Hand-over note after the visit to the pipeline operator

They want a hydrogen fuel-cell drone that takes off and lands vertically and cruises on a fixed wing. It will patrol long lines and bring spares to stations without a runway. Battery aircraft come home too soon, and helicopters cost too much per hour.

What they ask:
- 10 kg of cargo in a case of 250 x 350 x 120 mm, loaded by one person without tools.
- 8 hours in the air on one fill, with that cargo if possible. They reckon their hydrogen on a draw of 1.5 kW in cruise.
- 40 kg ready to fly without cargo, since two people lift it.
- At least 2.5 minutes of hovering per flight.
- Span up to 5.5 m. It travels on a trailer bed of 2.7 x 2.4 m, so whatever overhangs must come off without tools.
- Gusts of 2.5 g, and touchdowns at 1.2 m/s on firm ground.
- Work in rain. Leaked hydrogen must not collect inside.
- The power unit and the electronics must be exchangeable at a field base without cutting or gluing.

Given interfaces: their filling station delivers 300 bar through a coded nozzle, and their ground supply is 52 V nominal.

We expect 60 aircraft a year. This is a premium product: they will pay for endurance and reliability, but not for tooling that 60 a year cannot carry.

The builder is a small airframe workshop. It cannot lay up or mould carbon laminate, and its sheet former cannot take a fuselage in one length. Please plan around both limits.

The designer's answer:

## What 8 hours and 10 kg ask for

1.5 kW for 8 h is 12 kWh. A 35 L cylinder at 300 bar holds about 0.7 kg of hydrogen; at 33.3 kWh/kg and 52 % efficiency that gives about 12 kWh. This cylinder, 280 mm across and 750 long, weighs 13.3 kg and sets the fuselage's size.

I estimate 56.9 kg at take-off with all cargo, and rate drives and fuses for 60 kg. The other cases are 3 g in flight and a touchdown at 1.5 m/s, both above the brief.

## Choosing the layout

| Question | Chosen | Rejected, and why |
|---|---|---|
| Lift and thrust | Four fixed lift rotors, one pusher | Tilting the lift rotors: their 280 mm pitch at 4,400 rpm advances only 20.5 m/s, below cruise speed |
| Pitch control | Swept tailless wing with four elevons | A tail behind the rear rotors: the discs already span 2,405 mm, and 350 more for tail and clearance passes the 2.7 m bed |
| Hover power | 2.4 kW fuel cell plus two battery packs | Fuel cell alone: 9 kW at 4.1 kg per 2.4 kW is 15 kg, against 7.3 kg |
| Spars and booms | Bought carbon tube | Aluminium 7075 of the same section: 75 % heavier, about 1.1 kg on main spars and booms |

The cylinder lies low, its axis 55 mm under the fuselage's. The centre spar passes 18 mm above it and the cargo floor 7 mm. Packs and electronics sit ahead, the fuel cell behind, to balance midway between the rotors. The elevons work about 0.6 m behind that point.

## Wing area, speed and endurance

The chord falls from 560 mm on the centre line to 382 at x = 2,280, which gives 2.15 m². With a maximum lift coefficient of 0.95, stall is at 21 m/s, and I cruise at 1.2 times that, 25 m/s. Assuming 0.08 m² of drag area, drag is 31 + 11 = 42 N. At 65 % from bus to thrust, plus 60 W of electronics, that is 1.7 kW and 7.1 h. With 5 kg of cargo it is 1.5 kW and 8 h.

## Does each drive have enough torque?

| Axis | Needs | Has |
|---|---|---|
| Lift rotor, 825 mm | 147 N at 60 kg; 1,560 W ideal / 0.76 / 367 rad/s = 5.6 N m | 6.1 rated, 10 peak |
| Pusher | 42 N x 25 m/s / 0.85 / 304 rad/s = 4.1 N m | 5.5 rated, 9 peak |
| Elevon, 538 x 80 mm | 383 Pa x 0.043 m² x 0.08 m x 0.3 = 0.4 N m | 1.1 rated, 3.2 peak |

All five motors drive directly, without a reducer, on two 6001 bearings each. The servo's arm and the elevon's horn are both 34 mm, so the servo's torque arrives unchanged.

## Carrying the wing past the cargo

Root bending at 3 g is about 690 N m. The inner spar, 45 x 1.2 mm, has a section modulus of 1,760 mm³ and sees 390 MPa, against an estimated 560. It is bonded into a bent aluminium centre spar, 50 x 2.4, where I expect about 195 MPa. A level cross pin seats in the spar's notched end and sets the wing's incidence.

Swept spars also pitch the fuselage, by 275 N m a side. A milled lever with a 229 mm arm turns that into 1,200 N on a plate at the cargo frame.

The outer panel's 40 x 0.75 tube slides 219 mm into the inner spar, through two bushes 194 mm apart. The seam's 294 N m alone put 1.5 kN on each bush, and 330 MPa into the tube. A 12 mm tube clocks the panel, a draw latch holds it, and a blind-mate plug joins its leads.

Bending shortens the upper wing skins, so they lie on foam cores. In a pull-up the lower ones are stretched, so they have none.

## Landing under a low propeller

The pusher clears the floor by 27.5 mm when upright, and by about 10 with the legs loaded. Longer legs would be heavier, so an encoder parks its blades level before landing. The main legs are milled blades closed to a box by a bonded cover. The nose leg swings 11° against a rubber block and should reach 1,100 N after 33 of its 41 mm.

## What each piece is made of

At 60 a year no injection mould pays.

| Pieces | Material | Process, and what it asks |
|---|---|---|
| Fuselage shells, wing skins | ASA, 0.3 to 0.45 mm | Thermoformed and routed; three fuselage lengths, split at the equator |
| Nose dome | Polycarbonate | Thermoformed |
| Frames, decks, most ribs | Plywood, 2 to 6 mm | Laser-cut; tabs and slots locate the decks |
| Spars, booms, cylinder rails | Carbon tube | Bought to length; straight runs only |
| Centre spar | 6061-T6 | Bent at 200 mm radius, then bored |
| Pods, clamps, levers | 6061-T6 | Milled; rounded pockets |
| Main legs | 7075-T6 | Milled, open below for the cutter |
| Fuel cell tray, battery holder | 5052-H32 | Laser-cut and bent |
| Elevons | 5052-H32 on phenolic ribs | Two folded 0.3 mm skins, bonded |
| Winglets, air inlet | Resin | Printed; winglets in halves |
| Hinge, latch, vent hood, feet, tail cone | ASA | Filament-printed |

Rigid foam is bought as scored sheet. Fuselage cores are 4 mm, and 8 where landing loads pass openings.

## Gas, rain, air and current

Steel pipes run from the regulator to the fill port on the left and the relief vent on the right. A 6 mm hose feeds the stack at 0.9 bar. Two vents on the back let leaked gas rise out, and two detectors watch. The cargo bay's crown lies 48 mm above the higher of them, so the cargo hatch has a third, within 1 mm of the top. Its hood opens aft only, over a 3 mm sill that keeps out running water. A 20 mm layer of hydrogen leaves there at 2.3 m/s; 216 mm² at a flow factor of 0.6 pass 0.3 L/s, about what the stack burns in cruise. A hole in the hatch's rear arch lets gas through to this vent; the front arch holds back about 15 cm³. Two 120 mm fans draw air through the stack and out by belly slots; a tray under the top inlet catches rain and drains it through the chin.

Hover takes about 9 kW, or 175 A; the packs' share of it passes a 250 A fuse. Power leads are aluminium of 50, 16 and 10 mm² to save mass. The lift motors' leads run inside wing and booms, and enter each boom at its side, on the neutral axis for lift.

## Order of assembly, and getting back in

1. Bond the frames round the centre spar; fit legs and fuel cell tray.
2. Bond on the lower shells, slide the cylinder in through the nose, then bond on the front and rear tops.
3. Fit electronics, fuel cell, packs and cargo hatch, then bond on the middle top.
4. Add wings and booms, then covers. Propellers go on last.

The electronics deck is a drawer with two plugs and leaves by the cargo hatch. The fuel cell lifts out by the rear hatch, and the packs slide out by the nose. Regulator unions and straps are reached through the belly.

## Check against the brief

| Target | Verdict |
|---|---|
| 10 kg, case 250 x 350 x 120 | Met: 317 mm between walls, about 400 long, over 140 high at the case's edges; hand latch |
| 8 h | Missed with 10 kg: about 7 h. 8 h with 5 kg, to be tested |
| 1.5 kW in cruise | Missed with 10 kg: 1.7 kW. 1.5 kW with 5 kg |
| 40 kg without cargo | Missed: about 47 kg, and open until the buyer answers. A lifting trolley could spare people the carrying, but isn't in the model yet; padded arms beside the boom clamps would put 230 N on each boom, against 294 in hover at 60 kg |
| 2.5 min hover | 410 Wh at 90 % charge, with the fuel cell's help, gives about 3.5 min until the packs are empty; to be tested |
| Span 5.5 m | Met: 4.96 m |
| Trailer 2.7 x 2.4 m, no tools | Met: 2.41 x 2.07 m with blades fore and aft; loose panels 2.1 m |
| 2.5 g gusts | Sized for 3 g upward; a downward gust squeezes the lower wing skins, which have no core; to be tested |
| 1.2 m/s touchdown | Missed at two free skin edges: legs that sag 11 mm at rest give 1.2 / √(9.81 x 0.011) = 3.7 g, and the edges may ripple from 2.2. The rest is sized for 1.5; to be tested |
| Rain, leaked gas | Tray, drains, three vents and detectors; to be tested, the cargo hatch's vent too |
| Field exchange | Met for fuel cell, packs, drawer and motor controllers; missed for rangefinder, antenna, main switch and arming socket, which are bonded into the front shell |
| 300 bar coded nozzle | The receptacle takes 300 bar nozzles only; that it fits theirs isn't shown, and the operator must name the nozzle's profile |
| 52 V ground supply | Missed: the packs are 2 x 25.9 V nominal but stand at 57.4 V, and there is neither an outside socket nor a step-up charger |
| Premium cost | Not costed: parts, hours and forming tools have to be priced for 60 a year |
| Builder's limits | Carbon: met, all bought as tube or finished parts. Sheet former: the fuselage comes in three lengths, but the outer wing skins are about 1.6 m long; the builder must give the bed's size |

Weak spots still open:
- The plywood frame behind the main legs has no reserve at 1.5 m/s. It needs a thicker rim before release.
- Two free skin edges may ripple from about 2.2 g in a landing. They need bonded stiffeners, not drawn so far. Inspect them and that frame after a hard landing.

## What is to be done next

The model that follows has none of this yet; all five points, and both weak spots above, hold up its release.

1. Boom and propeller may resonate near 3,000 rpm, close to the hover speed without cargo. A ground run must find the band, and the booms be stiffened until it lies clear of all hover speeds.
2. Back the lower wing skins with foam cores too, thick enough for a downward gust; they add weight, 0.38 kg if they are like the upper ones. Their thickness has to be worked out, and their cuts round servo bays, cable ports and boom lugs.
3. Hold the four bonded fittings with screws or panel nuts. Their seats on the curved 0.45 mm skin have to be worked out, and a way to reach rangefinder and antenna under the cylinder.
4. Add a keyed, fused outside socket for the 52 V supply. The packs stand at 57.4 V, so it also needs a diode against their current and a step-up charger to fill them; the supply's plug and limits must come from the operator.
5. Ask the buyer whether 47 kg, and 7 h at 1.7 kW with 10 kg aboard, will do, and whether a trolley may replace lifting by two people. If so, design it; if not, mass must come off.

design.py (build123d, millimetres) builds the pieces and their assembly, and ends with product, the parts list, where each made piece names the folder of its shop programs. Its other words: bodies: what moves as one, the first standing still; joins: how the copies of a body hold; joints: a tree, each at 0 in the pose drawn; stops: copies that meet at the end of a range; loops: pins that close a linkage; followers: pushed along until they touch; cables: drawn only; order: each copy with the way it comes from, and how far; show: about six seconds of the product at work; bends: pressed aside as the other moves; carries: the load of its use; yearly: how many are made in a year; spec: the ratings, loads, sizes and flows of such a product; drives: what moves each axis; tools: tool points with their payload; balances: it walks, flies, swims or balances. Part 1 of 6:

FILE: design.py
"""Hydrogen fuel cell VTOL drone: a swept flying wing with four lift rotors and a pusher.

x runs along the span to the aircraft's left, y toward the tail, z up. The origin lies on the floor amid the rotors.
"""

import math
from collections import defaultdict
from functools import cache

from build123d import *



# ---- Main sizes
AXIS_Z = 440  # fuselage and pusher axis
WING_Z = 565  # chord plane
BOOM_X, BOOM_Z = 750, 475
ROTOR_Y = 790
PUSHER_Y = 1110
PROP_D = 825
BOND = 0.15  # glue line
CLEAR = {3: 3.4, 4: 4.5, 5: 5.5, 6: 6.6}  # clearance holes
PITCH = {3: 0.5, 4: 0.7, 5: 0.8, 6: 1, 12: 1.5, 18: 1.5}

# ---- Fuselage: a body of revolution; rows of station, radius and slope
BODY = [(-750, 220, 0.36), (-600, 263, 0.215), (-400, 294, 0.1), (-200, 304, 0.008), (0, 298, -0.065), (200, 278, -0.13),
        (450, 237, -0.203), (700, 176, -0.288), (900, 110, -0.375), (1070, 38, -0.47)]
NOSE_Y, DOME_Y, TAIL_Y = -970, BODY[0][0], BODY[-1][0]
SEAM_FRONT, SEAM_REAR, FIREWALL_Y = -215, 235, 982  # the shell is bonded from three lengths, to suit the forming machine
SHELL, MIDDLE_SHELL, LID, BELLY_LID = 0.45, 0.4, 0.7, 0.95  # walls as formed: the front and rear shells, the middle bay's with the cargo hatch, and the rear and belly hatches, which have no core
JOGGLE, JOGGLE_RAMP, JOGGLE_DEPTH = 10, 6, MIDDLE_SHELL + BOND  # the front and rear shells step in, and lap under the middle ones
STRIP_WIDTH, STRIP_WALL = 20, 0.5  # a joining strip laps the upper and the lower shells from inside
DOME_WALL = 0.75
DOME_A, DOME_B = 534, 272  # half axes of the dome's ellipse
WINDOW_X, WINDOW_Z, WINDOW_SIZE = 82, 33, (114, 34)  # a camera window on each side of the nose; z above the axis
PANE_WALL, PANE_LAP = 0.85, 8
HATCH_X, HATCH_GAP, HATCH_STRIP = 205, 1, 16
REAR_HATCH = [(178, 432, 70), (160, 660, 250), (66, 850, 60)]  # half outline: x, y and corner radius
LAP_DEPTH, BELLY_LAP_DEPTH = (-wall - 0.05 for wall in (LID, BELLY_LID))  # the outsides of the two hatches that lie on the shell
REAR_HATCH_LAP, REAR_HATCH_SILL = 18, 113  # it reaches down to this height above the axis
REAR_HATCH_SCREWS = [(55, 441), (154, 600), (0, 841)]
VENT_Y, VENT_SIZE = 650, (76, 10)  # lets stray hydrogen out of the rear hatch
INLET_Y, INLET_SIZE = -468, (276, 84)
GILLS = [(46, 353, 563), (14, 258, 705), (-25, 333, 502)]  # height above the axis, first and last station
GILL_W, GILL_SAW, GILL_DEPTH = 8, 63, 4
SPAR_PORT = ((259, -405), (273, -252), 36)  # where spars and cables leave the fuselage: ends and width
CROWN_VENT_Y, CROWN_VENT = 350, (44, 14)  # lets stray hydrogen out over the regulator
DRAIN_AT, DRAIN_D = (0, 560), 8  # where the purge valve blows overboard
OUTLET_YS, OUTLET_SLOT, OUTLET_PITCH, OUTLET_SLOTS = (700, 790), (80, 12), 18, 10  # the stack's warm air leaves by the belly
BELLY_HATCH, BELLY_HATCH_Y, BELLY_HATCH_LAP = (256, 404), 20, 18  # over the regulator's unions and the cylinder's straps
PITOT_D, STATIC_Z = 4, 70  # ram air at the dome's tip, still air at each side this far from its rim
RANGER_Y, RANGER_D = -380, 22  # rangefinder's window in the belly
CHIN = {"Arming socket": (-100, -705, 16), "Main switch": (-100, -655, 12), "Antenna": (0, -270, 8),
        "Rain drain": (100, -640, DRAIN_D)}  # holes in the front lower shell as it lies rim down: x, y and diameter

# ---- Wing
LE_Y, LE_SWEEP = -672, 29.5  # leading edge on the centre line
TE_Y, TE_SWEEP = -112, 26
THICKNESS, CAMBER, NOSE_DRAFT = 0.12, 0.3, 0.012  # cambered near the nose only, so that the elevons trim it with 5 deg
SKIN, UPPER_SKIN = 0.4, 0.3  # the upper skins lie on cores
SKINS = {1: UPPER_SKIN, -1: SKIN}
TIP_X = 2280
FAIRING_X, FAIRING_TOE = 241, 3.8  # the fairing's edge on the fuselage lies in an upright plane through this x at y = 0, toed in at the front
FAIRING_REACH = 380
WINGLET = [(TIP_X, 618, 1003, 0), (2305, 640, 1012, 5), (2335, 683, 1024, 21), (2370, 750, 1042, 48), (2410, 845, 1072, 85),
           (2445, 950, 1106, 122), (2478, 1062, 1140, 160)]  # x, leading edge, trailing edge, rise
NOSE_STRIP_T, NOSE_STRIP_GAP = 0.5, 0.45  # a strip inside the leading edge laps both skins
NOSE_STRIPS = {"inner": (495, 1119, (13.5, 47), (3.7, 59)), "outer": (1121, 2545, (11, 50), (3, 62))}  # ends along the spar; upper and lower bend
ROOT_NOSE, ROOT_NOSE_WALL, ROOT_NOSE_GAP = (52, 266), 0.7, 0.2  # where the fairing curves, the strip is printed: its ends out from the fairing's plane
WINGLET_WALL, WINGLET_SPLIT = 0.7, 870  # printed in two halves, to suit the printer

# ---- Spars; s runs out along the main spar, c aft of it
SPAR_Y, SPAR_RISE = -532, 3.5  # the main spars meet here on the centre line, a little above the chord plane
REAR_SPAR_C = 110
SEAM_S, SEAM_GAP = 1120, 0.6
CENTRE_SPAR, CENTRE_BEND, CENTRE_END = (50, 2.4), 200, 245  # tubes: diameter and wall
SPAR_SOCKET, SOCKET_MOUTH = (45.3, 112), 0.75  # its ends are bored after bending: diameter and depth, and the chamfer
# Inner, rear and outer spars, booms and tank rails are carbon tube, bonded with epoxy; a glass scrim on its faces keeps it off the aluminium
INNER_SPAR, INNER_REAR_SPAR = (45, 1.2), (20, 0.9)
OUTER_SPAR, TORSION_TUBE = (40, 0.75), (12, 0.8)
INNER_SPAR_START, REAR_SPAR_START = 135, 675
JOINER_LENGTH, TORSION_LENGTH = 220, 20
SPAR_PIN_D = 4  # across the centre spar: a notch in the inner spar's end seats on it, and sets the wing's depth and incidence

# ---- A draw latch on top of each wing holds the outer panel on
SEAM_LATCH_C, SEAM_LATCH_SIZE, SEAM_LATCH_SCREWS = 90, (60, 16), (13, 24)  # its screws, each way from the seam
LATCH_BLOCK, LATCH_PILOT = (29, 18, 12), 2.3  # the screws go into a block under the skin

# ---- Elevons; h runs out along the hinge line, n aft of it
ELEVON_CHORD, ELEVON_R, ELEVON_SKIN, ELEVON_THROW = 80, 11.2, 0.3, 25
HINGE_H, ELEVON_PITCH = 1300, 545  # inner face of the first hinge rib, and from one to the next
COVE_N = -4  # the skins end here
SERVO_N, ARM_R = -80, 34
ARM_SLOT = (8, 50)
SERVO_BAY, SERVO_BAY_AT = (100, 70), (-8, -71)  # opening in the lower skin, and its middle from a hinge rib
RECEIVER_H = 1050  # a like bay for the satellite receiver and its compass, away from the power wiring
COVER_SIZE, COVER_T, COVER_LIE, COVER_SCREW_H = (140, 92), 0.3, 0.1, 60  # the cover lies on the paint

# ---- Booms
BOOM = (45, 0.75)
CLAMP_YS, CLAMP_LENGTH = (-110, 120), 28
BOOM_RIB_T = 4
PYLON_Y = -54
CABLE_PORT = (BOOM_X - 45, PYLON_Y, 17, 50)  # in the lower skin: x, y, width, length

# ---- Legs
LEG_TOP_Z, LEG_DROOP = 275, 16.5  # the legs' upper faces meet at this height on the centre line
LEG_ROOT = (238.5, 361)  # y of the root's faces
LEG_PORT = (88, 182)  # x of the notch in the belly
NOSE_LEG = [(-712, 203), (-822, 9), (-817, 3), (-797, 3), (-600, 182)]  # y, z
NOSE_LEG_T = 12
# The nose leg swings on one bolt against a block of 90 Shore A rubber. It gives 7 at rest; a touchdown at 1.5 m/s takes 33 of its 41, with 1100 N
NOSE_PIVOT, NOSE_SWING = (-618, 204), 11
BUFFER, BUFFER_AT, BUFFER_ROOM, BUFFER_PRELOAD = (46, 10), (-676, 199), 4, 0.5  # length and thickness, the middle of its seat, and room to bulge at each end
BRIDGE_Z, BRIDGE_T, BRIDGE_END = 234, 3, -590  # the block presses on this plate between the cheeks, which is also the leg's stop both ways
BRIDGE_TABS, BRIDGE_TAB, BRIDGE_PLAY = (-702, -678, -654, -602), 12, 0.3  # its tabs bear on the tops of their slots


def sin(degrees):
    return math.sin(math.radians(degrees))


def cos(degrees):
    return math.cos(math.radians(degrees))


def tan(degrees):
    return math.tan(math.radians(degrees))


def steps(first, last, count):
    return [first + (last - first) * k / count for k in range(count + 1)]


def solve(miss, low, high):
    """Where miss changes its sign between low and high."""
    rising = miss(high) > miss(low)
    for _ in range(40):
        middle = (low + high) / 2
        low, high = (low, middle) if (miss(middle) > 0) == rising else (middle, high)
    return middle


# Frames of the left wing, each given in the wing's own frame, whose origin lies in the chord plane
WING = Pos(0, 0, WING_Z)
FUSELAGE = Pos(0, 0, AXIS_Z)
SPAR = Plane((0, SPAR_Y, 0), (cos(LE_SWEEP), sin(LE_SWEEP), 0), (0, 0, 1))
HINGE = Plane((0, TE_Y - ELEVON_CHORD / cos(TE_SWEEP), 0), (cos(TE_SWEEP), sin(TE_SWEEP), 0), (0, 0, 1))
ROOT = Plane((FAIRING_X, 0, 0), (cos(FAIRING_TOE), -sin(FAIRING_TOE), 0), (0, 0, 1))


def world(frame, *point):
    return frame.origin + frame.x_dir * point[0] + frame.y_dir * point[1] + frame.z_dir * (point[2] if len(point) > 2 else 0)


def local(frame, point):
    arm = Vector(point) - frame.origin
    return Vector(arm.dot(frame.x_dir), arm.dot(frame.y_dir), arm.dot(frame.z_dir))


def seen_from(frame, other):
    """The other frame, in this one's coordinates."""
    return Plane(frame.location.inverse() * other.location)


# ================================================================ Fuselage skin

def meridian(y):
    """Radius and slope of the fuselage at a station."""
    k = max(0, min(len(BODY) - 2, sum(row[0] <= y for row in BODY) - 1))
    (y0, r0, m0), (y1, r1, m1) = BODY[k:k + 2]
    step, d = y1 - y0, y - y0
    a = (3 * (r1 - r0) / step - 2 * m0 - m1) / step
    b = (m0 + m1 - 2 * (r1 - r0) / step) / step ** 2
    return r0 + d * (m0 + d * (a + d * b)), m0 + d * (2 * a + 3 * d * b)


def radius(y, depth=0.0):
    """Radius of the surface that lies this deep under the outside."""
    r, slope = meridian(y)
    return r - depth * math.hypot(1, slope)


def on_shell(x, y, depth=0.0):
    """A plane on the upper half of the fuselage, in the fuselage's frame; its z points outward."""
    r, slope = meridian(y)
    z = math.sqrt(r * r - x * x)
    normal = Vector(x / r, -slope, z / r).normalized()
    return Plane(Vector(x, y, z) - normal * depth, Vector(z, 0, -x), normal)


def contour(first, last, depth):
    return [(radius(y, depth), y) for y in steps(first, last, max(4, round((last - first) / 30)))]


def shell_section(y, depth, wall=SHELL):
    outside, inside = (Edge.make_three_point_arc((r, y, BOND / 2), (0, y, r), (-r, y, BOND / 2)) for r in (radius(y, depth), radius(y, depth + wall)))
    return Wire([outside, Edge.make_line(outside @ 1, inside @ 1), inside, Edge.make_line(inside @ 0, outside @ 0)])


def shell(first, last, depth=0.0, wall=SHELL):
    """A length of the fuselage's skin, from the glue line at its equator over the top."""
    return Solid.make_loft([shell_section(y, depth, wall) for y in steps(first, last, max(4, round((last - first) / 40)))])


def joggle(end, seam, lap):
    """Stations and depths along a skin that runs from its plain end to a seam, steps in there, and goes on to the lap's edge."""
    return [(end, 0), (seam - math.copysign(JOGGLE_RAMP, seam - end), 0), (seam, JOGGLE_DEPTH), (lap, JOGGLE_DEPTH)]


def joggled_shell(*bay):
    end, knee, seam, lap = joggle(*bay)
    with BuildPart() as part:
        add(shell(*sorted((end[0], knee[0]))))
        add(Solid.make_loft([shell_section(*knee), shell_section(*seam)], ruled=True))
        add(shell(*sorted((seam[0], lap[0])), JOGGLE_DEPTH))
    return part.part


def hull(first, last, depth=0.0):
    """The upper half of the fuselage as a solid, down to this depth under its outside."""
    with BuildPart() as part:
        with BuildSketch():
            with BuildLine():
                outside = Spline(contour(first, last, depth))
                Polyline(outside @ 1, (0, last), (0, first), outside @ 0)
            make_face()
        revolve(axis=-Axis.Y, revolution_arc=180)
    return part.part


def rounded_outline(corners):
    """A face through corners (x, y, radius)."""
    with BuildSketch() as sketch:
        Polygon(*[corner[:2] for corner in corners], align=None)
        for x, y, r in corners:
            if r:
                fillet(sketch.vertices().sort_by_distance((x, y, 0))[0], r)
    return sketch.sketch


def rear_hatch_outline(inset=0):
    outline = rounded_outline(REAR_HATCH + [(-x, y, r) for x, y, r in reversed(REAR_HATCH)])
    return Face(outline.face().outer_wire().offset_2d(-inset)) if inset else outline.face()


def rear_hatch_screws(depth=0.0):
    return [on_shell(side * x, y, depth) for x, y in REAR_HATCH_SCREWS for side in ((1, -1) if x else (1,))]


def gill_path(height, first, last):
    """Where the saw's centre runs for one gill of the left flank."""
    reach = math.sqrt(GILL_SAW * GILL_DEPTH)
    stations = steps(first + reach, last - reach, 2)
    return [(math.sqrt(radius(y) ** 2 - height ** 2) + (GILL_SAW / 2 - GILL_DEPTH) * math.hypot(1, meridian(y)[1]), y) for y in stations]


def gill_cuts(side):
    """The saw's sweeps through the upper (1) or the lower (-1) rear shell."""
    with BuildPart() as cuts:
        for height, first, last in GILLS:
            if height * side > 0:
                for flank in (1, -1):
                    with BuildSketch(Plane.XY.offset(abs(height))):
                        SlotArc(Edge.make_three_point_arc(*[(flank * x, y) for x, y in gill_path(height, first, last)]), GILL_SAW)
                    extrude(amount=GILL_W / 2, both=True)
    return cuts.part


def inlet_outline(play=0.0):
    with BuildSketch() as sketch:
        with Locations((0, INLET_Y)):
            SlotOverall(INLET_SIZE[0] - 2 * play, INLET_SIZE[1] - 2 * play, rotation=90)
    return sketch.sketch


def front_upper_openings():
    (x0, y0), (x1, y1), width = SPAR_PORT
    with BuildSketch() as sketch:
        add(inlet_outline())
        for side in (1, -1):
            with Locations(Location((side * (x0 + x1) / 2, (y0 + y1) / 2), math.degrees(math.atan2(y1 - y0, side * (x1 - x0))))):
                RectangleRounded(math.hypot(x1 - x0, y1 - y0) + width, width, 8.5)
    return sketch.sketch


def front_lower_openings():
    first, last = NOSE_LEG[0][0] - 18, NOSE_LEG[-1][0] + 4
    with BuildSketch() as sketch:
        with Locations((0, (first + last) / 2)):
            RectangleRounded(NOSE_LEG_T + 2, last - first, 3.5)
    return sketch.sketch


def crown_vent():
    with BuildSketch() as sketch:
        with Locations((0, CROWN_VENT_Y)):
            RectangleRounded(*CROWN_VENT, 3.5)
    return sketch.sketch


def rear_lower_openings():
    """Notches for the main legs, open toward the seam."""
    first, last = SEAM_REAR - 20, LEG_ROOT[1] + 10
    with BuildSketch() as sketch:
        with Locations(*[(side * sum(LEG_PORT) / 2, (first + last) / 2) for side in (1, -1)]):
            RectangleRounded(LEG_PORT[1] - LEG_PORT[0], last - first, 5.5)
    return sketch.sketch


BELLY_SEAM = SEAM_REAR + 2
FRONT_BAY = (DOME_Y, SEAM_FRONT, SEAM_FRONT + JOGGLE)  # plain end, seam and the lap's edge
REAR_BAY, BACK_BAY = (FIREWALL_Y, BELLY_SEAM, BELLY_SEAM - JOGGLE), (FIREWALL_Y, SEAM_REAR + HATCH_STRIP, SEAM_REAR - 1.5)  # the front lap is the hatch's sill
MIDDLE_BAY, HATCH_BAY = ((SEAM_FRONT + BOND, bay[1] - BOND) for bay in (REAR_BAY, BACK_BAY))
STRIPS = {"Front": (DOME_Y + 5, SEAM_FRONT - JOGGLE - 1), "Middle": (FRONT_BAY[2] + 1, REAR_BAY[2] - 1), "Rear": (BACK_BAY[1] + JOGGLE_RAMP + 1, FIREWALL_Y - 7)}


def wall_at(y):
    return MIDDLE_SHELL if SEAM_FRONT < y < SEAM_REAR else SHELL


@cache
def make_joining_strip(bay):
    """Formed along the crown, and fitted at the equator."""
    with BuildPart() as part:
        add(shell(*STRIPS[bay], wall_at(STRIPS[bay][0]) + BOND, STRIP_WALL))
        Box(STRIP_WIDTH, 2000, 1000, mode=Mode.INTERSECT)
    return part.part


def make_front_upper_shell():
    with BuildPart() as part:
        add(joggled_shell(*FRONT_BAY))
        extrude(front_upper_openings(), amount=400, dir=(0, 0, 1), mode=Mode.SUBTRACT)
    return part.part


def pierce(rows, length=10):
    """Holes square to the skin; a row is x, y and diameter."""
    for x, y, d in rows:
        with Locations(on_shell(x, y)):
            Cylinder(d / 2, length, mode=Mode.SUBTRACT)


def make_front_lower_shell():
    with BuildPart() as part:
        add(joggled_shell(*FRONT_BAY))
        extrude(front_lower_openings(), amount=400, dir=(0, 0, 1), mode=Mode.SUBTRACT)
        pierce([(0, RANGER_Y, RANGER_D), *CHIN.values()])
    return part.part


def belly_opening():
    with BuildSketch() as sketch:
        with Locations((0, BELLY_HATCH_Y)):
            RectangleRounded(*[size - 2 * BELLY_HATCH_LAP for size in BELLY_HATCH], 40)
    return sketch.sketch


def belly_hatch_screws(depth=0.0):
    x, y = ((size - BELLY_HATCH_LAP) / 2 for size in BELLY_HATCH)
    return [on_shell(side * x, BELLY_HATCH_Y + along, depth) for side in (1, -1) for along in (-y, 0, y)]


def make_belly_shell():
    with BuildPart() as part:
        add(shell(*MIDDLE_BAY, wall=MIDDLE_SHELL))
        extrude(belly_opening(), amount=400, mode=Mode.SUBTRACT)
        with Locations(*belly_hatch_screws()):
            Cylinder(CLEAR[4] / 2, 10, mode=Mode.SUBTRACT)
        pierce(PIPE_HOLES)
    return part.part


BELLY_HATCH_BAY = (BELLY_HATCH_Y - BELLY_HATCH[1] / 2, BELLY_HATCH_Y + BELLY_HATCH[1] / 2)


def make_belly_hatch():
    with BuildPart() as part:
        add(shell(*BELLY_HATCH_BAY, BELLY_LAP_DEPTH, BELLY_LID))
        Box(BELLY_HATCH[0], 1000, 1000, mode=Mode.INTERSECT)
        with Locations(*belly_hatch_screws()):
            Cylinder(CLEAR[4] / 2, 10, mode=Mode.SUBTRACT)
    return part.part


def hatchway():
    with BuildSketch() as sketch:
        with Locations((0, SEAM_REAR)):
            RectangleRounded(2 * (HATCH_X + HATCH_GAP), SEAM_REAR - SEAM_FRONT + 10, 1.6, align=(Align.CENTER, Align.MAX))
    return sketch.sketch


def make_middle_upper_shell():
    """The shoulders beside the cargo hatch, and the strip behind it."""
    with BuildPart() as part:
        add(shell(*HATCH_BAY, wall=MIDDLE_SHELL))
        extrude(hatchway(), amount=400, mode=Mode.SUBTRACT)
    return part.part


def make_rear_upper_shell():
    with BuildPart() as part:
        add(joggled_shell(*BACK_BAY))
        extrude(rear_hatch_outline(REAR_HATCH_LAP), amount=400, dir=(0, 0, 1), mode=Mode.SUBTRACT)
        extrude(crown_vent(), amount=400, mode=Mode.SUBTRACT)
        add(gill_cuts(1), mode=Mode.SUBTRACT)
        with Locations(*rear_hatch_screws()):
            Cylinder(CLEAR[4] / 2, 10, mode=Mode.SUBTRACT)
    return part.part


def outlet_slots():
    with BuildSketch() as sketch:
        with Locations(*[(0, y) for y in OUTLET_YS]):
            with GridLocations(OUTLET_PITCH, 0, OUTLET_SLOTS, 1):
                SlotOverall(*OUTLET_SLOT, rotation=90)
    return sketch.sketch


def make_rear_lower_shell():
    with BuildPart() as part:
        add(joggled_shell(*REAR_BAY))
        extrude(outlet_slots(), amount=400, dir=(0, 0, 1), mode=Mode.SUBTRACT)
        extrude(rear_lower_openings(), amount=400, dir=(0, 0, 1), mode=Mode.SUBTRACT)
        add(gill_cuts(-1), mode=Mode.SUBTRACT)
        pierce([(*DRAIN_AT, DRAIN_D)])
    return part.part


LATCH_Y, LATCH_STEM, LATCH_HOLE = -194, 12, 12.5
HATCH_VENT_Y, HATCH_VENT = -115, (52, 16)  # lets stray hydrogen out where the cargo bay is highest


def hatch_vent(play=0.0):
    with BuildSketch() as sketch:
        with Locations((0, HATCH_VENT_Y)):
            RectangleRounded(*[size + 2 * play for size in HATCH_VENT], 3.5)
    return sketch.sketch


def make_cargo_hatch():
    with BuildPart() as part:
        add(shell(SEAM_FRONT + HATCH_GAP, SEAM_REAR - HATCH_GAP, wall=MIDDLE_SHELL))
        Box(2 * HATCH_X, 1000, 1000, mode=Mode.INTERSECT)
        extrude(hatch_vent(), amount=400, mode=Mode.SUBTRACT)
        with Locations(on_shell(0, LATCH_Y)):
            Cylinder(LATCH_HOLE / 2, 10, mode=Mode.SUBTRACT)
    return part.part


def vent_outline():
    with BuildSketch() as sketch:
        with Locations((0, VENT_Y)):
            SlotOverall(*VENT_SIZE)
    return sketch.sketch


def make_rear_hatch():
    with BuildPart() as part:
        add(shell(REAR_HATCH[0][1] - 10, REAR_HATCH[-1][1] + 10, LAP_DEPTH, LID))
        extrude(rear_hatch_outline(), amount=400, dir=(0, 0, 1), mode=Mode.INTERSECT)
        split(bisect_by=Plane.XY.offset(REAR_HATCH_SILL))
        extrude(vent_outline(), amount=400, mode=Mode.SUBTRACT)
        with Locations(*rear_hatch_screws()):
            Cylinder(CLEAR[4] / 2, 10, mode=Mode.SUBTRACT)
    return part.part


# The dome's frame: z points forward from its rim, y up
DOME = Plane((0, DOME_Y - 0.3, AXIS_Z), (1, 0, 0), (0, -1, 0))
DOME_DEPTH = DOME_Y - NOSE_Y
DOME_TIP = Plane.XY.offset(DOME_DEPTH)
DOME_SCREW_Z, DOME_SCREW_ANGLES = 11.2, (35, 145, 215, 325)


def dome_radius(z, depth=0.0):
    return (DOME_B - depth) * math.sqrt(1 - ((z + DOME_A - DOME_DEPTH) / (DOME_A - depth)) ** 2)


def dome_solid(depth, base=0.0):
    with BuildPart() as part:
        with BuildSketch(Plane.XZ):
            with Locations((0, DOME_DEPTH - DOME_A)):
                Ellipse(DOME_B - depth, DOME_A - depth)
            with Locations((0, base)):
                Rectangle(DOME_B, DOME_A, align=Align.MIN, mode=Mode.INTERSECT)
        revolve(axis=Axis.Z)
    return part.part


def on_dome(angle, depth=0.0, z=DOME_SCREW_Z):
    """A plane on the dome, at one of its screws unless z is given; its z points outward, its x forward."""
    slope = dome_radius(z - 0.5) - dome_radius(z + 0.5)
    out = Vector(cos(angle), sin(angle), 0)
    normal = (out + Vector(0, 0, slope)).normalized()
    return Plane(out * dome_radius(z) + Vector(0, 0, z) - normal * depth, Vector(0, 0, 1) - out * slope, normal)


def air_ports():
    return [DOME_TIP, on_dome(0, z=STATIC_Z), on_dome(180, z=STATIC_Z)]


def window_outlines():
    with BuildSketch() as sketch:
        with Locations((WINDOW_X, WINDOW_Z), (-WINDOW_X, WINDOW_Z)):
            RectangleRounded(*WINDOW_SIZE, 12)
    return sketch.sketch


def make_nose_dome():
    with BuildPart() as part:
        add(dome_solid(0))
        add(dome_solid(DOME_WALL, -1), mode=Mode.SUBTRACT)
        extrude(window_outlines(), amount=DOME_DEPTH + 10, mode=Mode.SUBTRACT)
        with Locations(*[on_dome(angle) for angle in DOME_SCREW_ANGLES]):
            Cylinder(CLEAR[4] / 2, 10, mode=Mode.SUBTRACT)
        with Locations(*air_ports()):
            Cylinder(PITOT_D / 2, 10, mode=Mode.SUBTRACT)
    return part.part


PANE_DEPTH = DOME_WALL + 0.2


def make_camera_window():
    """One pane behind both openings."""
    with BuildPart() as part:
        add(dome_solid(PANE_DEPTH))
        add(dome_solid(PANE_DEPTH + PANE_WALL, -1), mode=Mode.SUBTRACT)
        with Locations((0, WINDOW_Z, DOME_DEPTH)):
            Box(2 * (WINDOW_X + PANE_LAP) + WINDOW_SIZE[0], WINDOW_SIZE[1] + 2 * PANE_LAP, DOME_DEPTH * 1.5, mode=Mode.INTERSECT)
    return part.part


# ================================================================ Wing skin

def foil(t, side):
    """The wing's section in chords, from the nose (t = 0) to the trailing edge (1), on the upper (1) or lower (-1) side."""
    along = t * (t + NOSE_DRAFT) / (1 + NOSE_DRAFT)
    half = 5 * THICKNESS * (0.2969 * t - 0.126 * t ** 2 - 0.3516 * t ** 4 + 0.2843 * t ** 6 - 0.1036 * t ** 8)
    return along, side * half * (1 + side * CAMBER * (1 - along) ** 2)


def plain_wing(out, t, side):
    """A point of the wing without its fairing, this far out from the fairing's plane: y in that plane, and z."""
    along, high = foil(t, side)
    y0, slope = LE_Y + along * (TE_Y - LE_Y), tan(LE_SWEEP) + along * (tan(TE_SWEEP) - tan(LE_SWEEP))
    x = (FAIRING_X + out / cos(FAIRING_TOE) + y0 * tan(FAIRING_TOE)) / (1 - slope * tan(FAIRING_TOE))
    chord = TE_Y - LE_Y + x * (tan(TE_SWEEP) - tan(LE_SWEEP))
    return (x - FAIRING_X) * sin(FAIRING_TOE) + (y0 + slope * x) * cos(FAIRING_TOE), high * chord


def shoulder(along):
    """Height over the chord plane at which the fairing's plane cuts the fuselage."""
    x, y = FAIRING_X + along * sin(FAIRING_TOE), along * cos(FAIRING_TOE)
    return math.sqrt(max(radius(y, -BOND) ** 2 - x * x, 0)) + AXIS_Z - WING_Z


FAIRING_ENDS = solve(shoulder, DOME_Y, -400), solve(shoulder, 0, 400)


def mould_line(out, t, side):
    """A point on the inside of the wing's skin, in the frame ROOT. Toward the fuselage the section swells into the fairing."""
    (y, z), (root_y, root_z) = plain_wing(out, t, side), plain_wing(0, t, side)
    edge = FAIRING_ENDS[0] + (FAIRING_ENDS[1] - FAIRING_ENDS[0]) * t * (t + 0.3) / 1.3
    near = max(0, 1 - out / FAIRING_REACH)
    return Vector(out, y + (edge - root_y) * near ** 5, z + (shoulder(edge) - root_z) * near ** 6 * (side > 0))


def skin_point(out, t, side, wall=0.0):
    """The same, moved outward by wall within its section."""
    point = mould_line(out, t, side)
    if not wall:
        return point
    normal = (mould_line(out + 0.01, t, side) - point).cross(mould_line(out, t + 1e-5, side) - point).normalized() * side
    return point + Vector(0, normal.Y, normal.Z) * (wall / (1 - normal.X ** 2))


CHORD_STEPS = steps(0, 1, 20)


def skin_curve(out, side, wall, frame):
    """A section of the skin between its two glue lines in the chord plane."""
    first, last = (solve(lambda t: side * skin_point(out, t, side, wall).Z - BOND / 2, *span) for span in ((-0.015, 0.05), (0.95, 1.04)))
    points = [skin_point(out, first + (last - first) * t, side, wall) for t in CHORD_STEPS]
    return Edge.make_spline([local(frame, world(ROOT, *point)) for point in points], parameters=CHORD_STEPS)


def skin(stations, side, frame):
    sections = []
    for out in stations:
        inside, outside = skin_curve(out, side, 0, frame), skin_curve(out, side, SKINS[side], frame)
        sections.append(Wire([inside, Edge.make_line(inside @ 1, outside @ 1), outside, Edge.make_line(outside @ 0, inside @ 0)]))
    return Solid.make_loft(sections, ruled=len(stations) == 2)


INNER_STATIONS = [0, 15, 32, 52, 75, 102, 134, 172, 216, 266, 322, 384, 452, 526, 606, 692, 780, 870]
OUTER_STATIONS = [500, 2080]


def beyond_seam(frame, side):
    """All that lies outboard (1) or inboard (-1) of the seam, in plan."""
    with BuildSketch() as sketch:
        s = SEAM_S - side * SEAM_GAP / 2
        Polygon(*[local(frame, world(SPAR, a, c)) for a, c in ((s, -400), (s + side * 900, -400), (s + side * 900, 900), (s, 900))[::side]], align=None)
    return sketch.sketch


def belly_trim():
    """Points in plan, in the frame ROOT, along which the lower skin meets the fuselage."""
    def standing_off(out, t):
        point = world(ROOT, *skin_point(out, t, -1, SKIN))
        return math.hypot(point.X, point.Z + WING_Z - AXIS_Z) - radius(point.Y, -0.5)
    points = [skin_point(solve(lambda out: standing_off(out, t), 0, 120), t, -1, SKIN) for t in steps(0.04, 0.97, 14)]
    points = [Vector(point.X, point.Y) for point in points]
    return [points[0] + (points[0] - points[1]).normalized() * 30, *points, points[-1] + (points[-1] - points[-2]).normalized() * 75]


def belly_scrap():
    with BuildSketch() as sketch:
        with BuildLine():
            edge = Spline(belly_trim())
            Polyline(edge @ 1, ((edge @ 1).X, 300), (-60, 300), (-60, -800), ((edge @ 0).X, -800), edge @ 0)
        make_face()
    return sketch.sketch


def inner_lower_openings():
    """In the frame ROOT: slots for the boom rib's lugs and for the motor cables."""
    with BuildSketch() as sketch:
        for y in CLAMP_YS:
            with Locations(Location(local(ROOT, (BOOM_X, y, 0)), FAIRING_TOE)):
                RectangleRounded(BOOM_RIB_T + 4, CLAMP_LENGTH + 8, 3.5)
        with Locations(Location(local(ROOT, (*CABLE_PORT[:2], 0)), FAIRING_TOE + 90)):
            SlotOverall(CABLE_PORT[3], CABLE_PORT[2])
    return sketch.sketch


@cache
def make_left_inner_upper_skin():
    with BuildPart() as part:
        add(skin(INNER_STATIONS, 1, ROOT))
        extrude(beyond_seam(ROOT, 1), amount=200, both=True, mode=Mode.SUBTRACT)
        with Locations(*latch_holes(-1, ROOT)):
            Cylinder(CLEAR[3] / 2, 10, mode=Mode.SUBTRACT)
    return part.part


@cache
def make_left_inner_lower_skin():
    with BuildPart() as part:
        add(skin(INNER_STATIONS, -1, ROOT))
        extrude(beyond_seam(ROOT, 1), amount=200, both=True, mode=Mode.SUBTRACT)
        extrude(belly_scrap(), amount=200, both=True, mode=Mode.SUBTRACT)
        extrude(inner_lower_openings(), amount=200, both=True, mode=Mode.SUBTRACT)
    return part.part


RIB_T = 3
HINGE_RIBS = [HINGE_H + k * ELEVON_PITCH for k in range(3)]
BAYS = [*[h + SERVO_BAY_AT[0] for h in HINGE_RIBS[:2]], RECEIVER_H]
ARM_H = RIB_T + 11  # from a hinge rib's inner face to the middle of the servo's arm


def outer_scrap():
    """What is cut from the outer skins, in the frame SPAR: all beyond the tip, and the elevons' notch."""
    first, last = HINGE_RIBS[0] + RIB_T, HINGE_RIBS[-1]
    with BuildSketch() as sketch:
        Polygon(*[local(SPAR, (x, y, 0)) for x, y in ((TIP_X, 500), (TIP_X + 200, 500), (TIP_X + 200, 1200), (TIP_X, 1200))], align=None)
        with Locations(Location(local(SPAR, world(HINGE, (first + last) / 2, COVE_N + 60)), TE_SWEEP - LE_SWEEP)):
            RectangleRounded(last - first, 120, 2)
    return sketch.sketch


def skin_height(point, side):
    """Height of the skin's inside over a point in plan."""
    out, aft, _ = local(ROOT, point)
    return mould_line(out, solve(lambda t: mould_line(out, t, side).Y - aft, 0, 1), side).Z


def on_wing(side, frame, along, aft, gap=0.0):
    """A plane this far off the upper (1) or the lower (-1) skin; z points away from it, and x along the frame's."""
    points = [world(frame, along + a, aft + b) for a, b in ((0, 0), (1, 0), (0, 1))]
    centre, outboard, behind = (Vector(point.X, point.Y, skin_height(point, side) + side * (SKINS[side] + gap)) for point in points)
    return Plane(centre, outboard - centre, (outboard - centre).cross(behind - centre) * side)


def servo_bays():
    with BuildSketch() as sketch:
        for h in BAYS:
            with Locations(Location(local(SPAR, world(HINGE, h, SERVO_BAY_AT[1])), TE_SWEEP - LE_SWEEP)):
                RectangleRounded(*SERVO_BAY, 8)
    return sketch.sketch


def bay_screws():
    return [on_wing(-1, HINGE, h + way * COVER_SCREW_H, SERVO_BAY_AT[1]) for h in BAYS for way in (-1, 1)]


def outer_skin_holes():
    return [seen_from(SPAR, plane) for plane in bay_screws()]


def latch_seat(gap=0.0):
    return on_wing(1, SPAR, SEAM_S, SEAM_LATCH_C, gap)


def latch_holes(way, frame):
    """For the seam latch's screws in the inner (-1) or the outer (1) skin."""
    return [seen_from(frame, latch_seat().shift_origin(world(latch_seat(), way * s, 0))) for s in SEAM_LATCH_SCREWS]


def outer_skin(side):
    with BuildPart() as part:
        add(skin(OUTER_STATIONS, side, SPAR))
        extrude(beyond_seam(SPAR, -1), amount=100, both=True, mode=Mode.SUBTRACT)
        extrude(outer_scrap(), amount=100, both=True, mode=Mode.SUBTRACT)
        if side < 0:
            extrude(servo_bays(), amount=100, both=True, mode=Mode.SUBTRACT)
        with Locations(*(outer_skin_holes() if side < 0 else latch_holes(1, SPAR))):
            Cylinder(CLEAR[4 if side < 0 else 3] / 2, 10, mode=Mode.SUBTRACT)
    return part.part


@cache
def make_left_outer_upper_skin():
    return outer_skin(1)


@cache
def make_left_outer_lower_skin():
    return outer_skin(-1)


def mirrored(piece):
    """The right-hand fellow of a left-hand piece."""
    with BuildPart() as part:
        add(piece)
        mirror(about=Plane.YZ, mode=Mode.REPLACE)
    return part.part


def make_right_inner_upper_skin():
    return mirrored(make_left_inner_upper_skin())


def make_right_inner_lower_skin():
    return mirrored(make_left_inner_lower_skin())


def make_right_outer_upper_skin():
    return mirrored(make_left_outer_upper_skin())


def make_right_outer_lower_skin():
    return mirrored(make_left_outer_lower_skin())


def folded(thickness, start, heading, *runs):
    """Sheet from a point of its middle line. A run is a length, or a bend's inside radius and angle, to the left if positive."""
    with BuildSketch() as sketch:
        with BuildLine() as line:
            point = Vector(start)
            for run in runs:
                way = Vector(cos(heading), sin(heading))
                if isinstance(run, tuple):
                    point, heading = JernArc(point, way, run[0] + thickness / 2, run[1]) @ 1, heading + run[1]
                else:
                    point = Line(point, point + way * run) @ 1
        trace(line.wire().edges(), line_width=thickness)
    return sketch.sketch


NOSE_LAPS = (6, 0.6, 8)  # the nose strip's flats: above, between the bends, and below


def nose_strip_runs(panel):
    """From the upper edge round the nose; x aft from the leading edge, y up."""
    (r, angle), lower = NOSE_STRIPS[panel][2:]
    r_middle = r + NOSE_STRIP_T / 2
    start = (NOSE_STRIP_GAP + NOSE_STRIP_T / 2 + r_middle * (1 - cos(angle)) + NOSE_LAPS[0] * sin(angle), NOSE_LAPS[1] / 2 + r_middle * sin(angle) + NOSE_LAPS[0] * cos(angle))
    return NOSE_STRIP_T, start, 270 - angle, NOSE_LAPS[0], (r, angle), NOSE_LAPS[1], lower, NOSE_LAPS[2]


@cache
def make_nose_strip(panel):
    first, last = NOSE_STRIPS[panel][:2]
    with BuildPart() as part:
        extrude(folded(*nose_strip_runs(panel)), amount=(last - first) / 2, dir=(0, 0, 1), both=True)
    return part.part


@cache
def make_left_root_nose():
    places, sections = [(abs(t), math.copysign(1, t)) for t in steps(0.11, -0.11, 7)], []
    for out in (out for out in INNER_STATIONS if ROOT_NOSE[0] <= out <= ROOT_NOSE[1]):
        outside, inside = (Edge.make_spline([skin_point(out, t, side, -depth) for t, side in places], parameters=steps(0, 1, 7)) for depth in (ROOT_NOSE_GAP, ROOT_NOSE_GAP + ROOT_NOSE_WALL))
        sections.append(Wire([outside, Edge.make_line(outside @ 1, inside @ 1), inside, Edge.make_line(inside @ 0, outside @ 0)]))
    with BuildPart() as part:
        add(Solid.make_loft(sections))
    return part.part


def make_right_root_nose():
    return mirrored(make_left_root_nose())


WINGLET_ROOT = Plane((TIP_X, WINGLET_SPLIT, 0))
WINGLET_DRAINS = (8, 70)  # let the resin out through the root


def winglet_section(x, lead, trail, rise, swell, nose=0.0, tail=0.0):
    """The wing's section between two edges, thicker on each side by swell, and cut short by nose and tail."""
    chord, curves = trail - lead, []
    for side in (1, -1):
        points = [local(WINGLET_ROOT, (x, lead + along * chord, rise + high * chord + side * swell * (1 if nose else math.tanh(t * 12))))
                  for t in steps(math.sqrt(nose / chord), math.sqrt(1 - tail / chord), 10) for along, high in [foil(t, side)]]
        curves.append(Edge.make_spline(points, parameters=steps(0, 1, 10)))
    ends = [Edge.make_line(curves[0] @ end, curves[1] @ end) for end in ((0, 1) if nose else (1,))]
    return Wire(curves + ends)


@cache
def winglet():
    return Solid.make_loft([winglet_section(x + BOND * (x == TIP_X), *row, SKIN) for x, *row in WINGLET])


@cache
def winglet_hollow():
    sections = []
    for before, (x, lead, trail, rise), after in zip([WINGLET[0], *WINGLET], WINGLET, [*WINGLET[1:], WINGLET[-1]]):
        lean = math.hypot(1, (after[3] - before[3]) / (after[0] - before[0]))
        sections.append(winglet_section(x + BOND * (x == TIP_X), lead, trail, rise, SKIN - WINGLET_WALL * lean ** 1.5 - 0.1, 9 * lean, 10 * lean))
    with BuildPart() as part:
        add(Solid.make_loft(sections))
        with Locations((1.4, 0, 0)):
            Box(WINGLET[-1][0] - TIP_X - 7, 600, 600, align=(Align.MIN, Align.CENTER, Align.CENTER), mode=Mode.INTERSECT)
    return part.part


def winglet_half(way):
    """The rear (1) or front (-1) half: a thin shell with a wall at the root and at the joint."""
    with BuildPart() as room:
        add(winglet_hollow())
        split(bisect_by=Plane((0, way * 1.2, 0), z_dir=(0, way, 0)))
    with BuildPart() as part:
        add(winglet())
        split(bisect_by=Plane((0, way * BOND / 2, 0), z_dir=(0, way, 0)))
        add(room.part, mode=Mode.SUBTRACT)
        with Locations(*[Plane((0, way * y, 1), z_dir=(1, 0, 0)) for y in WINGLET_DRAINS]):
            Cylinder(5 / 2, 6, mode=Mode.SUBTRACT)
    return part.part


@cache
def make_left_winglet_front():
    return winglet_half(-1)


@cache
def make_left_winglet_rear():
    return winglet_half(1)


def make_right_winglet_front():
    return mirrored(make_left_winglet_front())


def make_right_winglet_rear():
    return mirrored(make_left_winglet_rear())


# ================================================================ Shared features

UP, DOWN = (Align.CENTER, Align.CENTER, Align.MIN), (Align.CENTER, Align.CENTER, Align.MAX)


def on(plane, at=(0, 0, 0), z=(0, 0, 1), x=None):
    """A plane given in another's coordinates."""
    x = x or ((1, 0, 0) if abs(z[0]) < 0.9 else (0, 1, 0))
    return Plane(world(plane, *at), world(plane, *x) - plane.origin, world(plane, *z) - plane.origin)


def ring_of(circle, count=4, start=0):
    return [(circle / 2 * cos(start + 360 * k / count), circle / 2 * sin(start + 360 * k / count)) for k in range(count)]


def corners(x, y):
    return [(a * x, b * y) for a in (-1, 1) for b in (-1, 1)]


def bore(d, depth):
    """A blind hole down from each active location."""
    Cylinder(d / 2, depth, align=DOWN, mode=Mode.SUBTRACT)


def tapped(d, depth):
    bore(d, depth)
    bore(d - PITCH[d], depth + 2.5)

def holes(d, *points):
    with Locations(*points):
        Circle(d / 2, mode=Mode.SUBTRACT)


def revolved(*profile):
    """A solid of revolution about z, from rows of radius and height."""
    with BuildPart() as part:
        with BuildSketch(Plane.XZ):
            Polygon(*profile, align=None)
        revolve(axis=Axis.Z)
    return part.part


def tube(size, length, *cross_holes):
    """A tube from z = 0; each cross hole is its height, its diameter and the walls that it pierces: 1 for +x, -1 for -x."""
    with BuildPart() as part:
        with BuildSketch():
            Circle(size[0] / 2)
            Circle(size[0] / 2 - size[1], mode=Mode.SUBTRACT)
        extrude(amount=length)
        for z, d, *walls in cross_holes:
            with Locations(*[Plane((wall * size[0], 0, z), z_dir=(wall, 0, 0)) for wall in walls]):
                bore(d, size[0])
    return part.part


# ================================================================ Wing structure

def rib_plane(frame, station):
    """The middle plane of a rib: x aft, y up, z outboard."""
    return Plane(world(frame, station, 0), frame.y_dir, frame.x_dir)


RIBS = {"root": rib_plane(ROOT, 110), "middle": rib_plane(ROOT, 310), "boom": rib_plane(Plane.XY, BOOM_X),
        "seam": rib_plane(SPAR, SEAM_S - 1 - RIB_T / 2), "panel": rib_plane(SPAR, SEAM_S + 1 + RIB_T / 2), "torsion": rib_plane(HINGE, 1140),
        "inner servo": rib_plane(HINGE, HINGE_RIBS[0] + RIB_T / 2), "inner bay": rib_plane(HINGE, HINGE_RIBS[0] + ELEVON_PITCH / 2),
        "outer servo": rib_plane(HINGE, HINGE_RIBS[1] + RIB_T / 2), "outer bay": rib_plane(HINGE, HINGE_RIBS[1] + ELEVON_PITCH / 2),
        "hinge": rib_plane(HINGE, HINGE_RIBS[2] + RIB_T / 2), "tip": rib_plane(Plane.XY, TIP_X - RIB_T / 2)}
RIB_RIM, RIB_NOSE = 7, 9  # a rib ends behind the nose strip, where it is this deep under the chord plane
WEB_N = -19  # front face of the rear web
HINGE_ROD, HINGE_ROD_WALL = 4, 0.5
LIGHT_RIB_T = 2  # of the ribs that only hold the skins in shape
RIB_TS = {"root": LIGHT_RIB_T, "boom": BOOM_RIB_T, "inner bay": LIGHT_RIB_T, "outer bay": LIGHT_RIB_T}  # those that differ from RIB_T
PLUG_C, PLUG_SIZE = 62, (26, 12)  # the servo leads' plug at the seam
SERVO_CASE, SERVO_OFFSET = (40.4, 20), 10.1  # standard servo: case, and its middle from the output's axis
SERVO_SCREWS = [(SERVO_OFFSET + x, y) for x, y in corners(49.5 / 2, 5)]
LUG_BOTTOM, LUG_SCREW_Z, LUG_SCREW_PITCH = 33, 43, 14  # above the boom's axis


def rib_room(plane, u, side, thickness=RIB_T):
    return min(side * skin_height(world(plane, u, 0, w), side) for w in (-thickness / 2, thickness / 2)) - BOND


def crossing(plane, c):
    """Where a line along the spars, this far aft of the main one, crosses a rib."""
    return (c - local(SPAR, plane.origin).Y) / plane.x_dir.dot(SPAR.y_dir)


def spar_hole(plane, c, d, thickness=RIB_T, height=SPAR_RISE):
    skew = math.degrees(math.acos(min(1, plane.z_dir.dot(SPAR.x_dir))))
    with Locations((crossing(plane, c), height)):
        if skew < 0.1:
            Circle(d / 2 + 0.1, mode=Mode.SUBTRACT)
        elif skew < 5:
            SlotOverall((d + 0.2) / cos(skew) + thickness * tan(skew), d + 0.2, mode=Mode.SUBTRACT)
        else:  # the tube's section in each of the rib's faces
            Rectangle(thickness * tan(skew), d + 0.2, mode=Mode.SUBTRACT)
            with GridLocations(thickness * tan(skew), 0, 2, 1):
                Ellipse((d / 2 + 0.1) / cos(skew), d / 2 + 0.1, mode=Mode.SUBTRACT)


def rib_web(name, spars, windows, first=None, last=None, thickness=RIB_T):
    """A rib's outline with its spar holes and its windows, which are given by their ends aft of the main spar."""
    plane, spar = RIBS[name], crossing(RIBS[name], 0)

    def room(u, side):
        return rib_room(plane, u, side, thickness)

    first = solve(lambda u: room(u, -1) - RIB_NOSE, spar - 400, spar) if first is None else first
    last = solve(lambda u: room(u, -1) - 2.5, spar, spar + 700) if last is None else last
    stations = [first + (last - first) * t * (t + 0.15) / 1.15 for t in steps(0, 1, 18)]
    with BuildSketch() as sketch:
        with BuildLine():
            top, bottom = (Spline([(u, side * room(u, side)) for u in stations]) for side in (1, -1))
            Line(top @ 0, bottom @ 0)
            Line(top @ 1, bottom @ 1)
        make_face()
        for c, size in spars:
            spar_hole(plane, c, size[0], thickness)
        for ends in windows:
            ends = [crossing(plane, c) for c in ends]
            above, below = (min(room(u, side) for u in ends) - RIB_RIM for side in (1, -1))
            with Locations((sum(ends) / 2, (above - below) / 2)):
                RectangleRounded(ends[1] - ends[0], above + below, min(above + below, ends[1] - ends[0]) * 0.35, mode=Mode.SUBTRACT)
    return sketch.sketch


INNER_SPARS = [(0, INNER_SPAR), (REAR_SPAR_C, INNER_REAR_SPAR)]
PANEL_SPARS = [(0, OUTER_SPAR), (REAR_SPAR_C, TORSION_TUBE)]


def plain_rib(*web, thickness=RIB_T, **ends):
    with BuildPart() as part:
        extrude(rib_web(*web, thickness=thickness, **ends), amount=thickness / 2, both=True)
    return part.part


@cache
def make_root_rib():
    return plain_rib("root", INNER_SPARS[:1], [(-95, -34), (32, 110), (120, 195), (205, 265)], thickness=LIGHT_RIB_T)


@cache
def make_middle_rib():
    return plain_rib("middle", INNER_SPARS, [(-90, -34), (32, 92), (130, 185), (195, 245)])


@cache
def make_boom_rib():
    with BuildPart() as part:
        with BuildSketch():
            add(rib_web("boom", INNER_SPARS, [(32, 92), (128, 176)], CLAMP_YS[0] - 42, CLAMP_YS[1] + 20, BOOM_RIB_T))
            for y in CLAMP_YS:
                bottom, top = BOOM_Z + LUG_BOTTOM - WING_Z, 2 - rib_room(RIBS["boom"], y + CLAMP_LENGTH / 2, -1)
                with Locations((y, (bottom + top) / 2)):
                    Rectangle(CLAMP_LENGTH, top - bottom)
                holes(CLEAR[5], *[(y + way * LUG_SCREW_PITCH / 2, BOOM_Z + LUG_SCREW_Z - WING_Z) for way in (-1, 1)])
        extrude(amount=BOOM_RIB_T / 2, both=True)
    return part.part


ROD_AT_SEAM = (SEAM_S - local(SPAR, HINGE.origin).X) / cos(LE_SWEEP - TE_SWEEP)  # where the hinge line crosses the seam


def seam_rib(name, spars, rod=False):
    with BuildPart() as part:
        with BuildSketch():
            add(rib_web(name, spars, [(-90, -32), (130, 200)]))
            with Locations((PLUG_C, SPAR_RISE)):
                Rectangle(PLUG_SIZE[0] + 0.3, PLUG_SIZE[1] + 0.3, mode=Mode.SUBTRACT)
            if rod:
                holes(HINGE_ROD + 0.8, (local(SPAR, world(HINGE, ROD_AT_SEAM, 0)).Y, 0))
        extrude(amount=RIB_T / 2, both=True)
    return part.part


@cache
def make_seam_rib():
    return seam_rib("seam", INNER_SPARS)


@cache
def make_panel_rib():
    return seam_rib("panel", PANEL_SPARS, rod=True)


@cache
def make_torsion_rib():
    with BuildPart() as part:
        with BuildSketch():
            add(rib_web("torsion", PANEL_SPARS, [(-90, -30), (30, 92), (128, 190)]))
            holes(HINGE_ROD + 0.8, (0, 0))
        extrude(amount=RIB_T / 2, both=True)
    return part.part


def hinge_rib(name, windows, servo=True, last=None):
    with BuildPart() as part:
        with BuildSketch():
            add(rib_web(name, PANEL_SPARS[:1], windows, last=last))
            if last is not None:
                Circle(ELEVON_R - 1)
            holes(HINGE_ROD + 0.1, (0, 0))
            if servo:
                with Locations((SERVO_N + SERVO_OFFSET, 0)):
                    Rectangle(SERVO_CASE[0] + 0.5, SERVO_CASE[1] + 0.5, mode=Mode.SUBTRACT)
                holes(CLEAR[3], *[(SERVO_N + x, y) for x, y in SERVO_SCREWS])
        extrude(amount=RIB_T / 2, both=True)
    return part.part


@cache
def make_inner_servo_rib():
    return hinge_rib("inner servo", [(-88, -30), (30, 100)])


@cache
def make_outer_servo_rib():
    return hinge_rib("outer servo", [(-86, -30), (28, 70)], last=0)


@cache
def make_hinge_rib():
    return hinge_rib("hinge", [(-84, -30), (30, 110)], servo=False)


@cache
def make_inner_bay_rib():
    return plain_rib("inner bay", PANEL_SPARS[:1], [(-88, -30), (30, 95), (105, 160)], last=WEB_N, thickness=LIGHT_RIB_T)


@cache
def make_outer_bay_rib():
    return plain_rib("outer bay", PANEL_SPARS[:1], [(-85, -30), (30, 125)], last=WEB_N, thickness=LIGHT_RIB_T)


@cache
def make_tip_rib():
    return plain_rib("tip", [], [(-80, -10), (0, 90)])


@cache
def make_rear_web(k):
    """Closes the wing ahead of the elevon at hinge rib k: x along the hinge line from that rib's inner face, y up."""
    def edge(x, side):
        return x, skin_height(world(HINGE, HINGE_RIBS[k] + x, WEB_N + LIGHT_RIB_T), side) - side * BOND

    with BuildPart() as part:
        with BuildSketch():
            Polygon(edge(RIB_T, -1), edge(ELEVON_PITCH, -1), edge(ELEVON_PITCH, 1), edge(RIB_T, 1), align=None)
            with Locations(*[(h, 0) for h in steps(52, ELEVON_PITCH - 49, 7)]):
                SlotOverall(32, 12, mode=Mode.SUBTRACT)
        extrude(amount=LIGHT_RIB_T / 2, both=True)
    return part.part


INNER_SPAR_END = SEAM_S - 1
OUTER_SPAR_START, TORSION_START = SEAM_S - JOINER_LENGTH, SEAM_S - TORSION_LENGTH
OUTER_SPAR_LENGTH, TORSION_TUBE_LENGTH = 1650, 205
BUSH, BUSH_LENGTH, LEAD_IN = (INNER_SPAR[0] - 2 * INNER_SPAR[1] - 2 * BOND, 1), 20, 0.5  # 0.3 of play on the drawn outer spar
TORSION_BUSH, TORSION_SLOT = (18, 10), (14, TORSION_TUBE[0] + 0.3)  # the slot lies along the chord, so the tubes' spacing may stray by 1
SPAR_PINS = [Plane((side * INNER_SPAR_START * cos(LE_SWEEP), INNER_SPAR_START * sin(LE_SWEEP), 0), z_dir=(-side * sin(LE_SWEEP), cos(LE_SWEEP), 0)) for side in (1, -1)]
SPAR_MOUTHS = [Plane(way * CENTRE_END, z_dir=way) for side in (1, -1) for way in [Vector(side * cos(LE_SWEEP), sin(LE_SWEEP))]]


def make_centre_spar():
    """One tube that joins the two wings, bent on a mandrel at four diameters, which the T6 temper bears: 195 MPa at 3 g. Its origin is where the spars' axes meet."""
    with BuildPart() as part:
        with BuildLine() as path:
            FilletPolyline(*[(side * CENTRE_END * cos(LE_SWEEP), abs(side) * CENTRE_END * sin(LE_SWEEP)) for side in (-1, 0, 1)], radius=CENTRE_BEND)
        line = path.wire()
        with BuildSketch(Plane(line @ 0, z_dir=line % 0)):
            Circle(CENTRE_SPAR[0] / 2)
            Circle(CENTRE_SPAR[0] / 2 - CENTRE_SPAR[1], mode=Mode.SUBTRACT)
        sweep(path=line)
        with Locations(*SPAR_MOUTHS):
            CounterSinkHole(SPAR_SOCKET[0] / 2, SPAR_SOCKET[0] / 2 + SOCKET_MOUTH, SPAR_SOCKET[1], 90)
        with Locations(*SPAR_PINS):
            Cylinder(SPAR_PIN_D / 2, CENTRE_SPAR[0] + 2, mode=Mode.SUBTRACT)
    return part.part


# The swept spars pitch the fuselage with 275 N m a side at 3 g. A lever on each end of the centre spar takes this to the toe plate on the cargo frame
LEVER_T, LEVER_R, LEVER_CHORD, LEVER_WEB, LEVER_TOE = 12, 28.5, 3, 1.2, 12
LEVER_S = CENTRE_END - LEVER_T / 2
LEVER_C = (SEAM_FRONT - SPAR_Y - LEVER_S * sin(LE_SWEEP)) / cos(LE_SWEEP)  # its toe passes through the frame here
LEVER_HEEL, LEVER_END = LEVER_C - 7, LEVER_C + 9


def lever_pocket():
    with BuildSketch() as room:
        add(teardrop(LEVER_R - LEVER_CHORD, LEVER_HEEL, LEVER_TOE / 2 - LEVER_CHORD))
        Circle(LEVER_R, mode=Mode.SUBTRACT)
    return softened(room.faces(), 3.5)[0]


def lever_section():
    with BuildSketch() as sketch:
        add(teardrop(LEVER_R, LEVER_HEEL, LEVER_TOE / 2))
        Rectangle(LEVER_END, LEVER_TOE, align=(Align.MIN, Align.CENTER))
        fillet(sketch.vertices().filter_by_position(Axis.X, LEVER_HEEL - 1, LEVER_HEEL + 1), 20)
        Circle(CENTRE_SPAR[0] / 2 + BOND, mode=Mode.SUBTRACT)
    return sketch.sketch
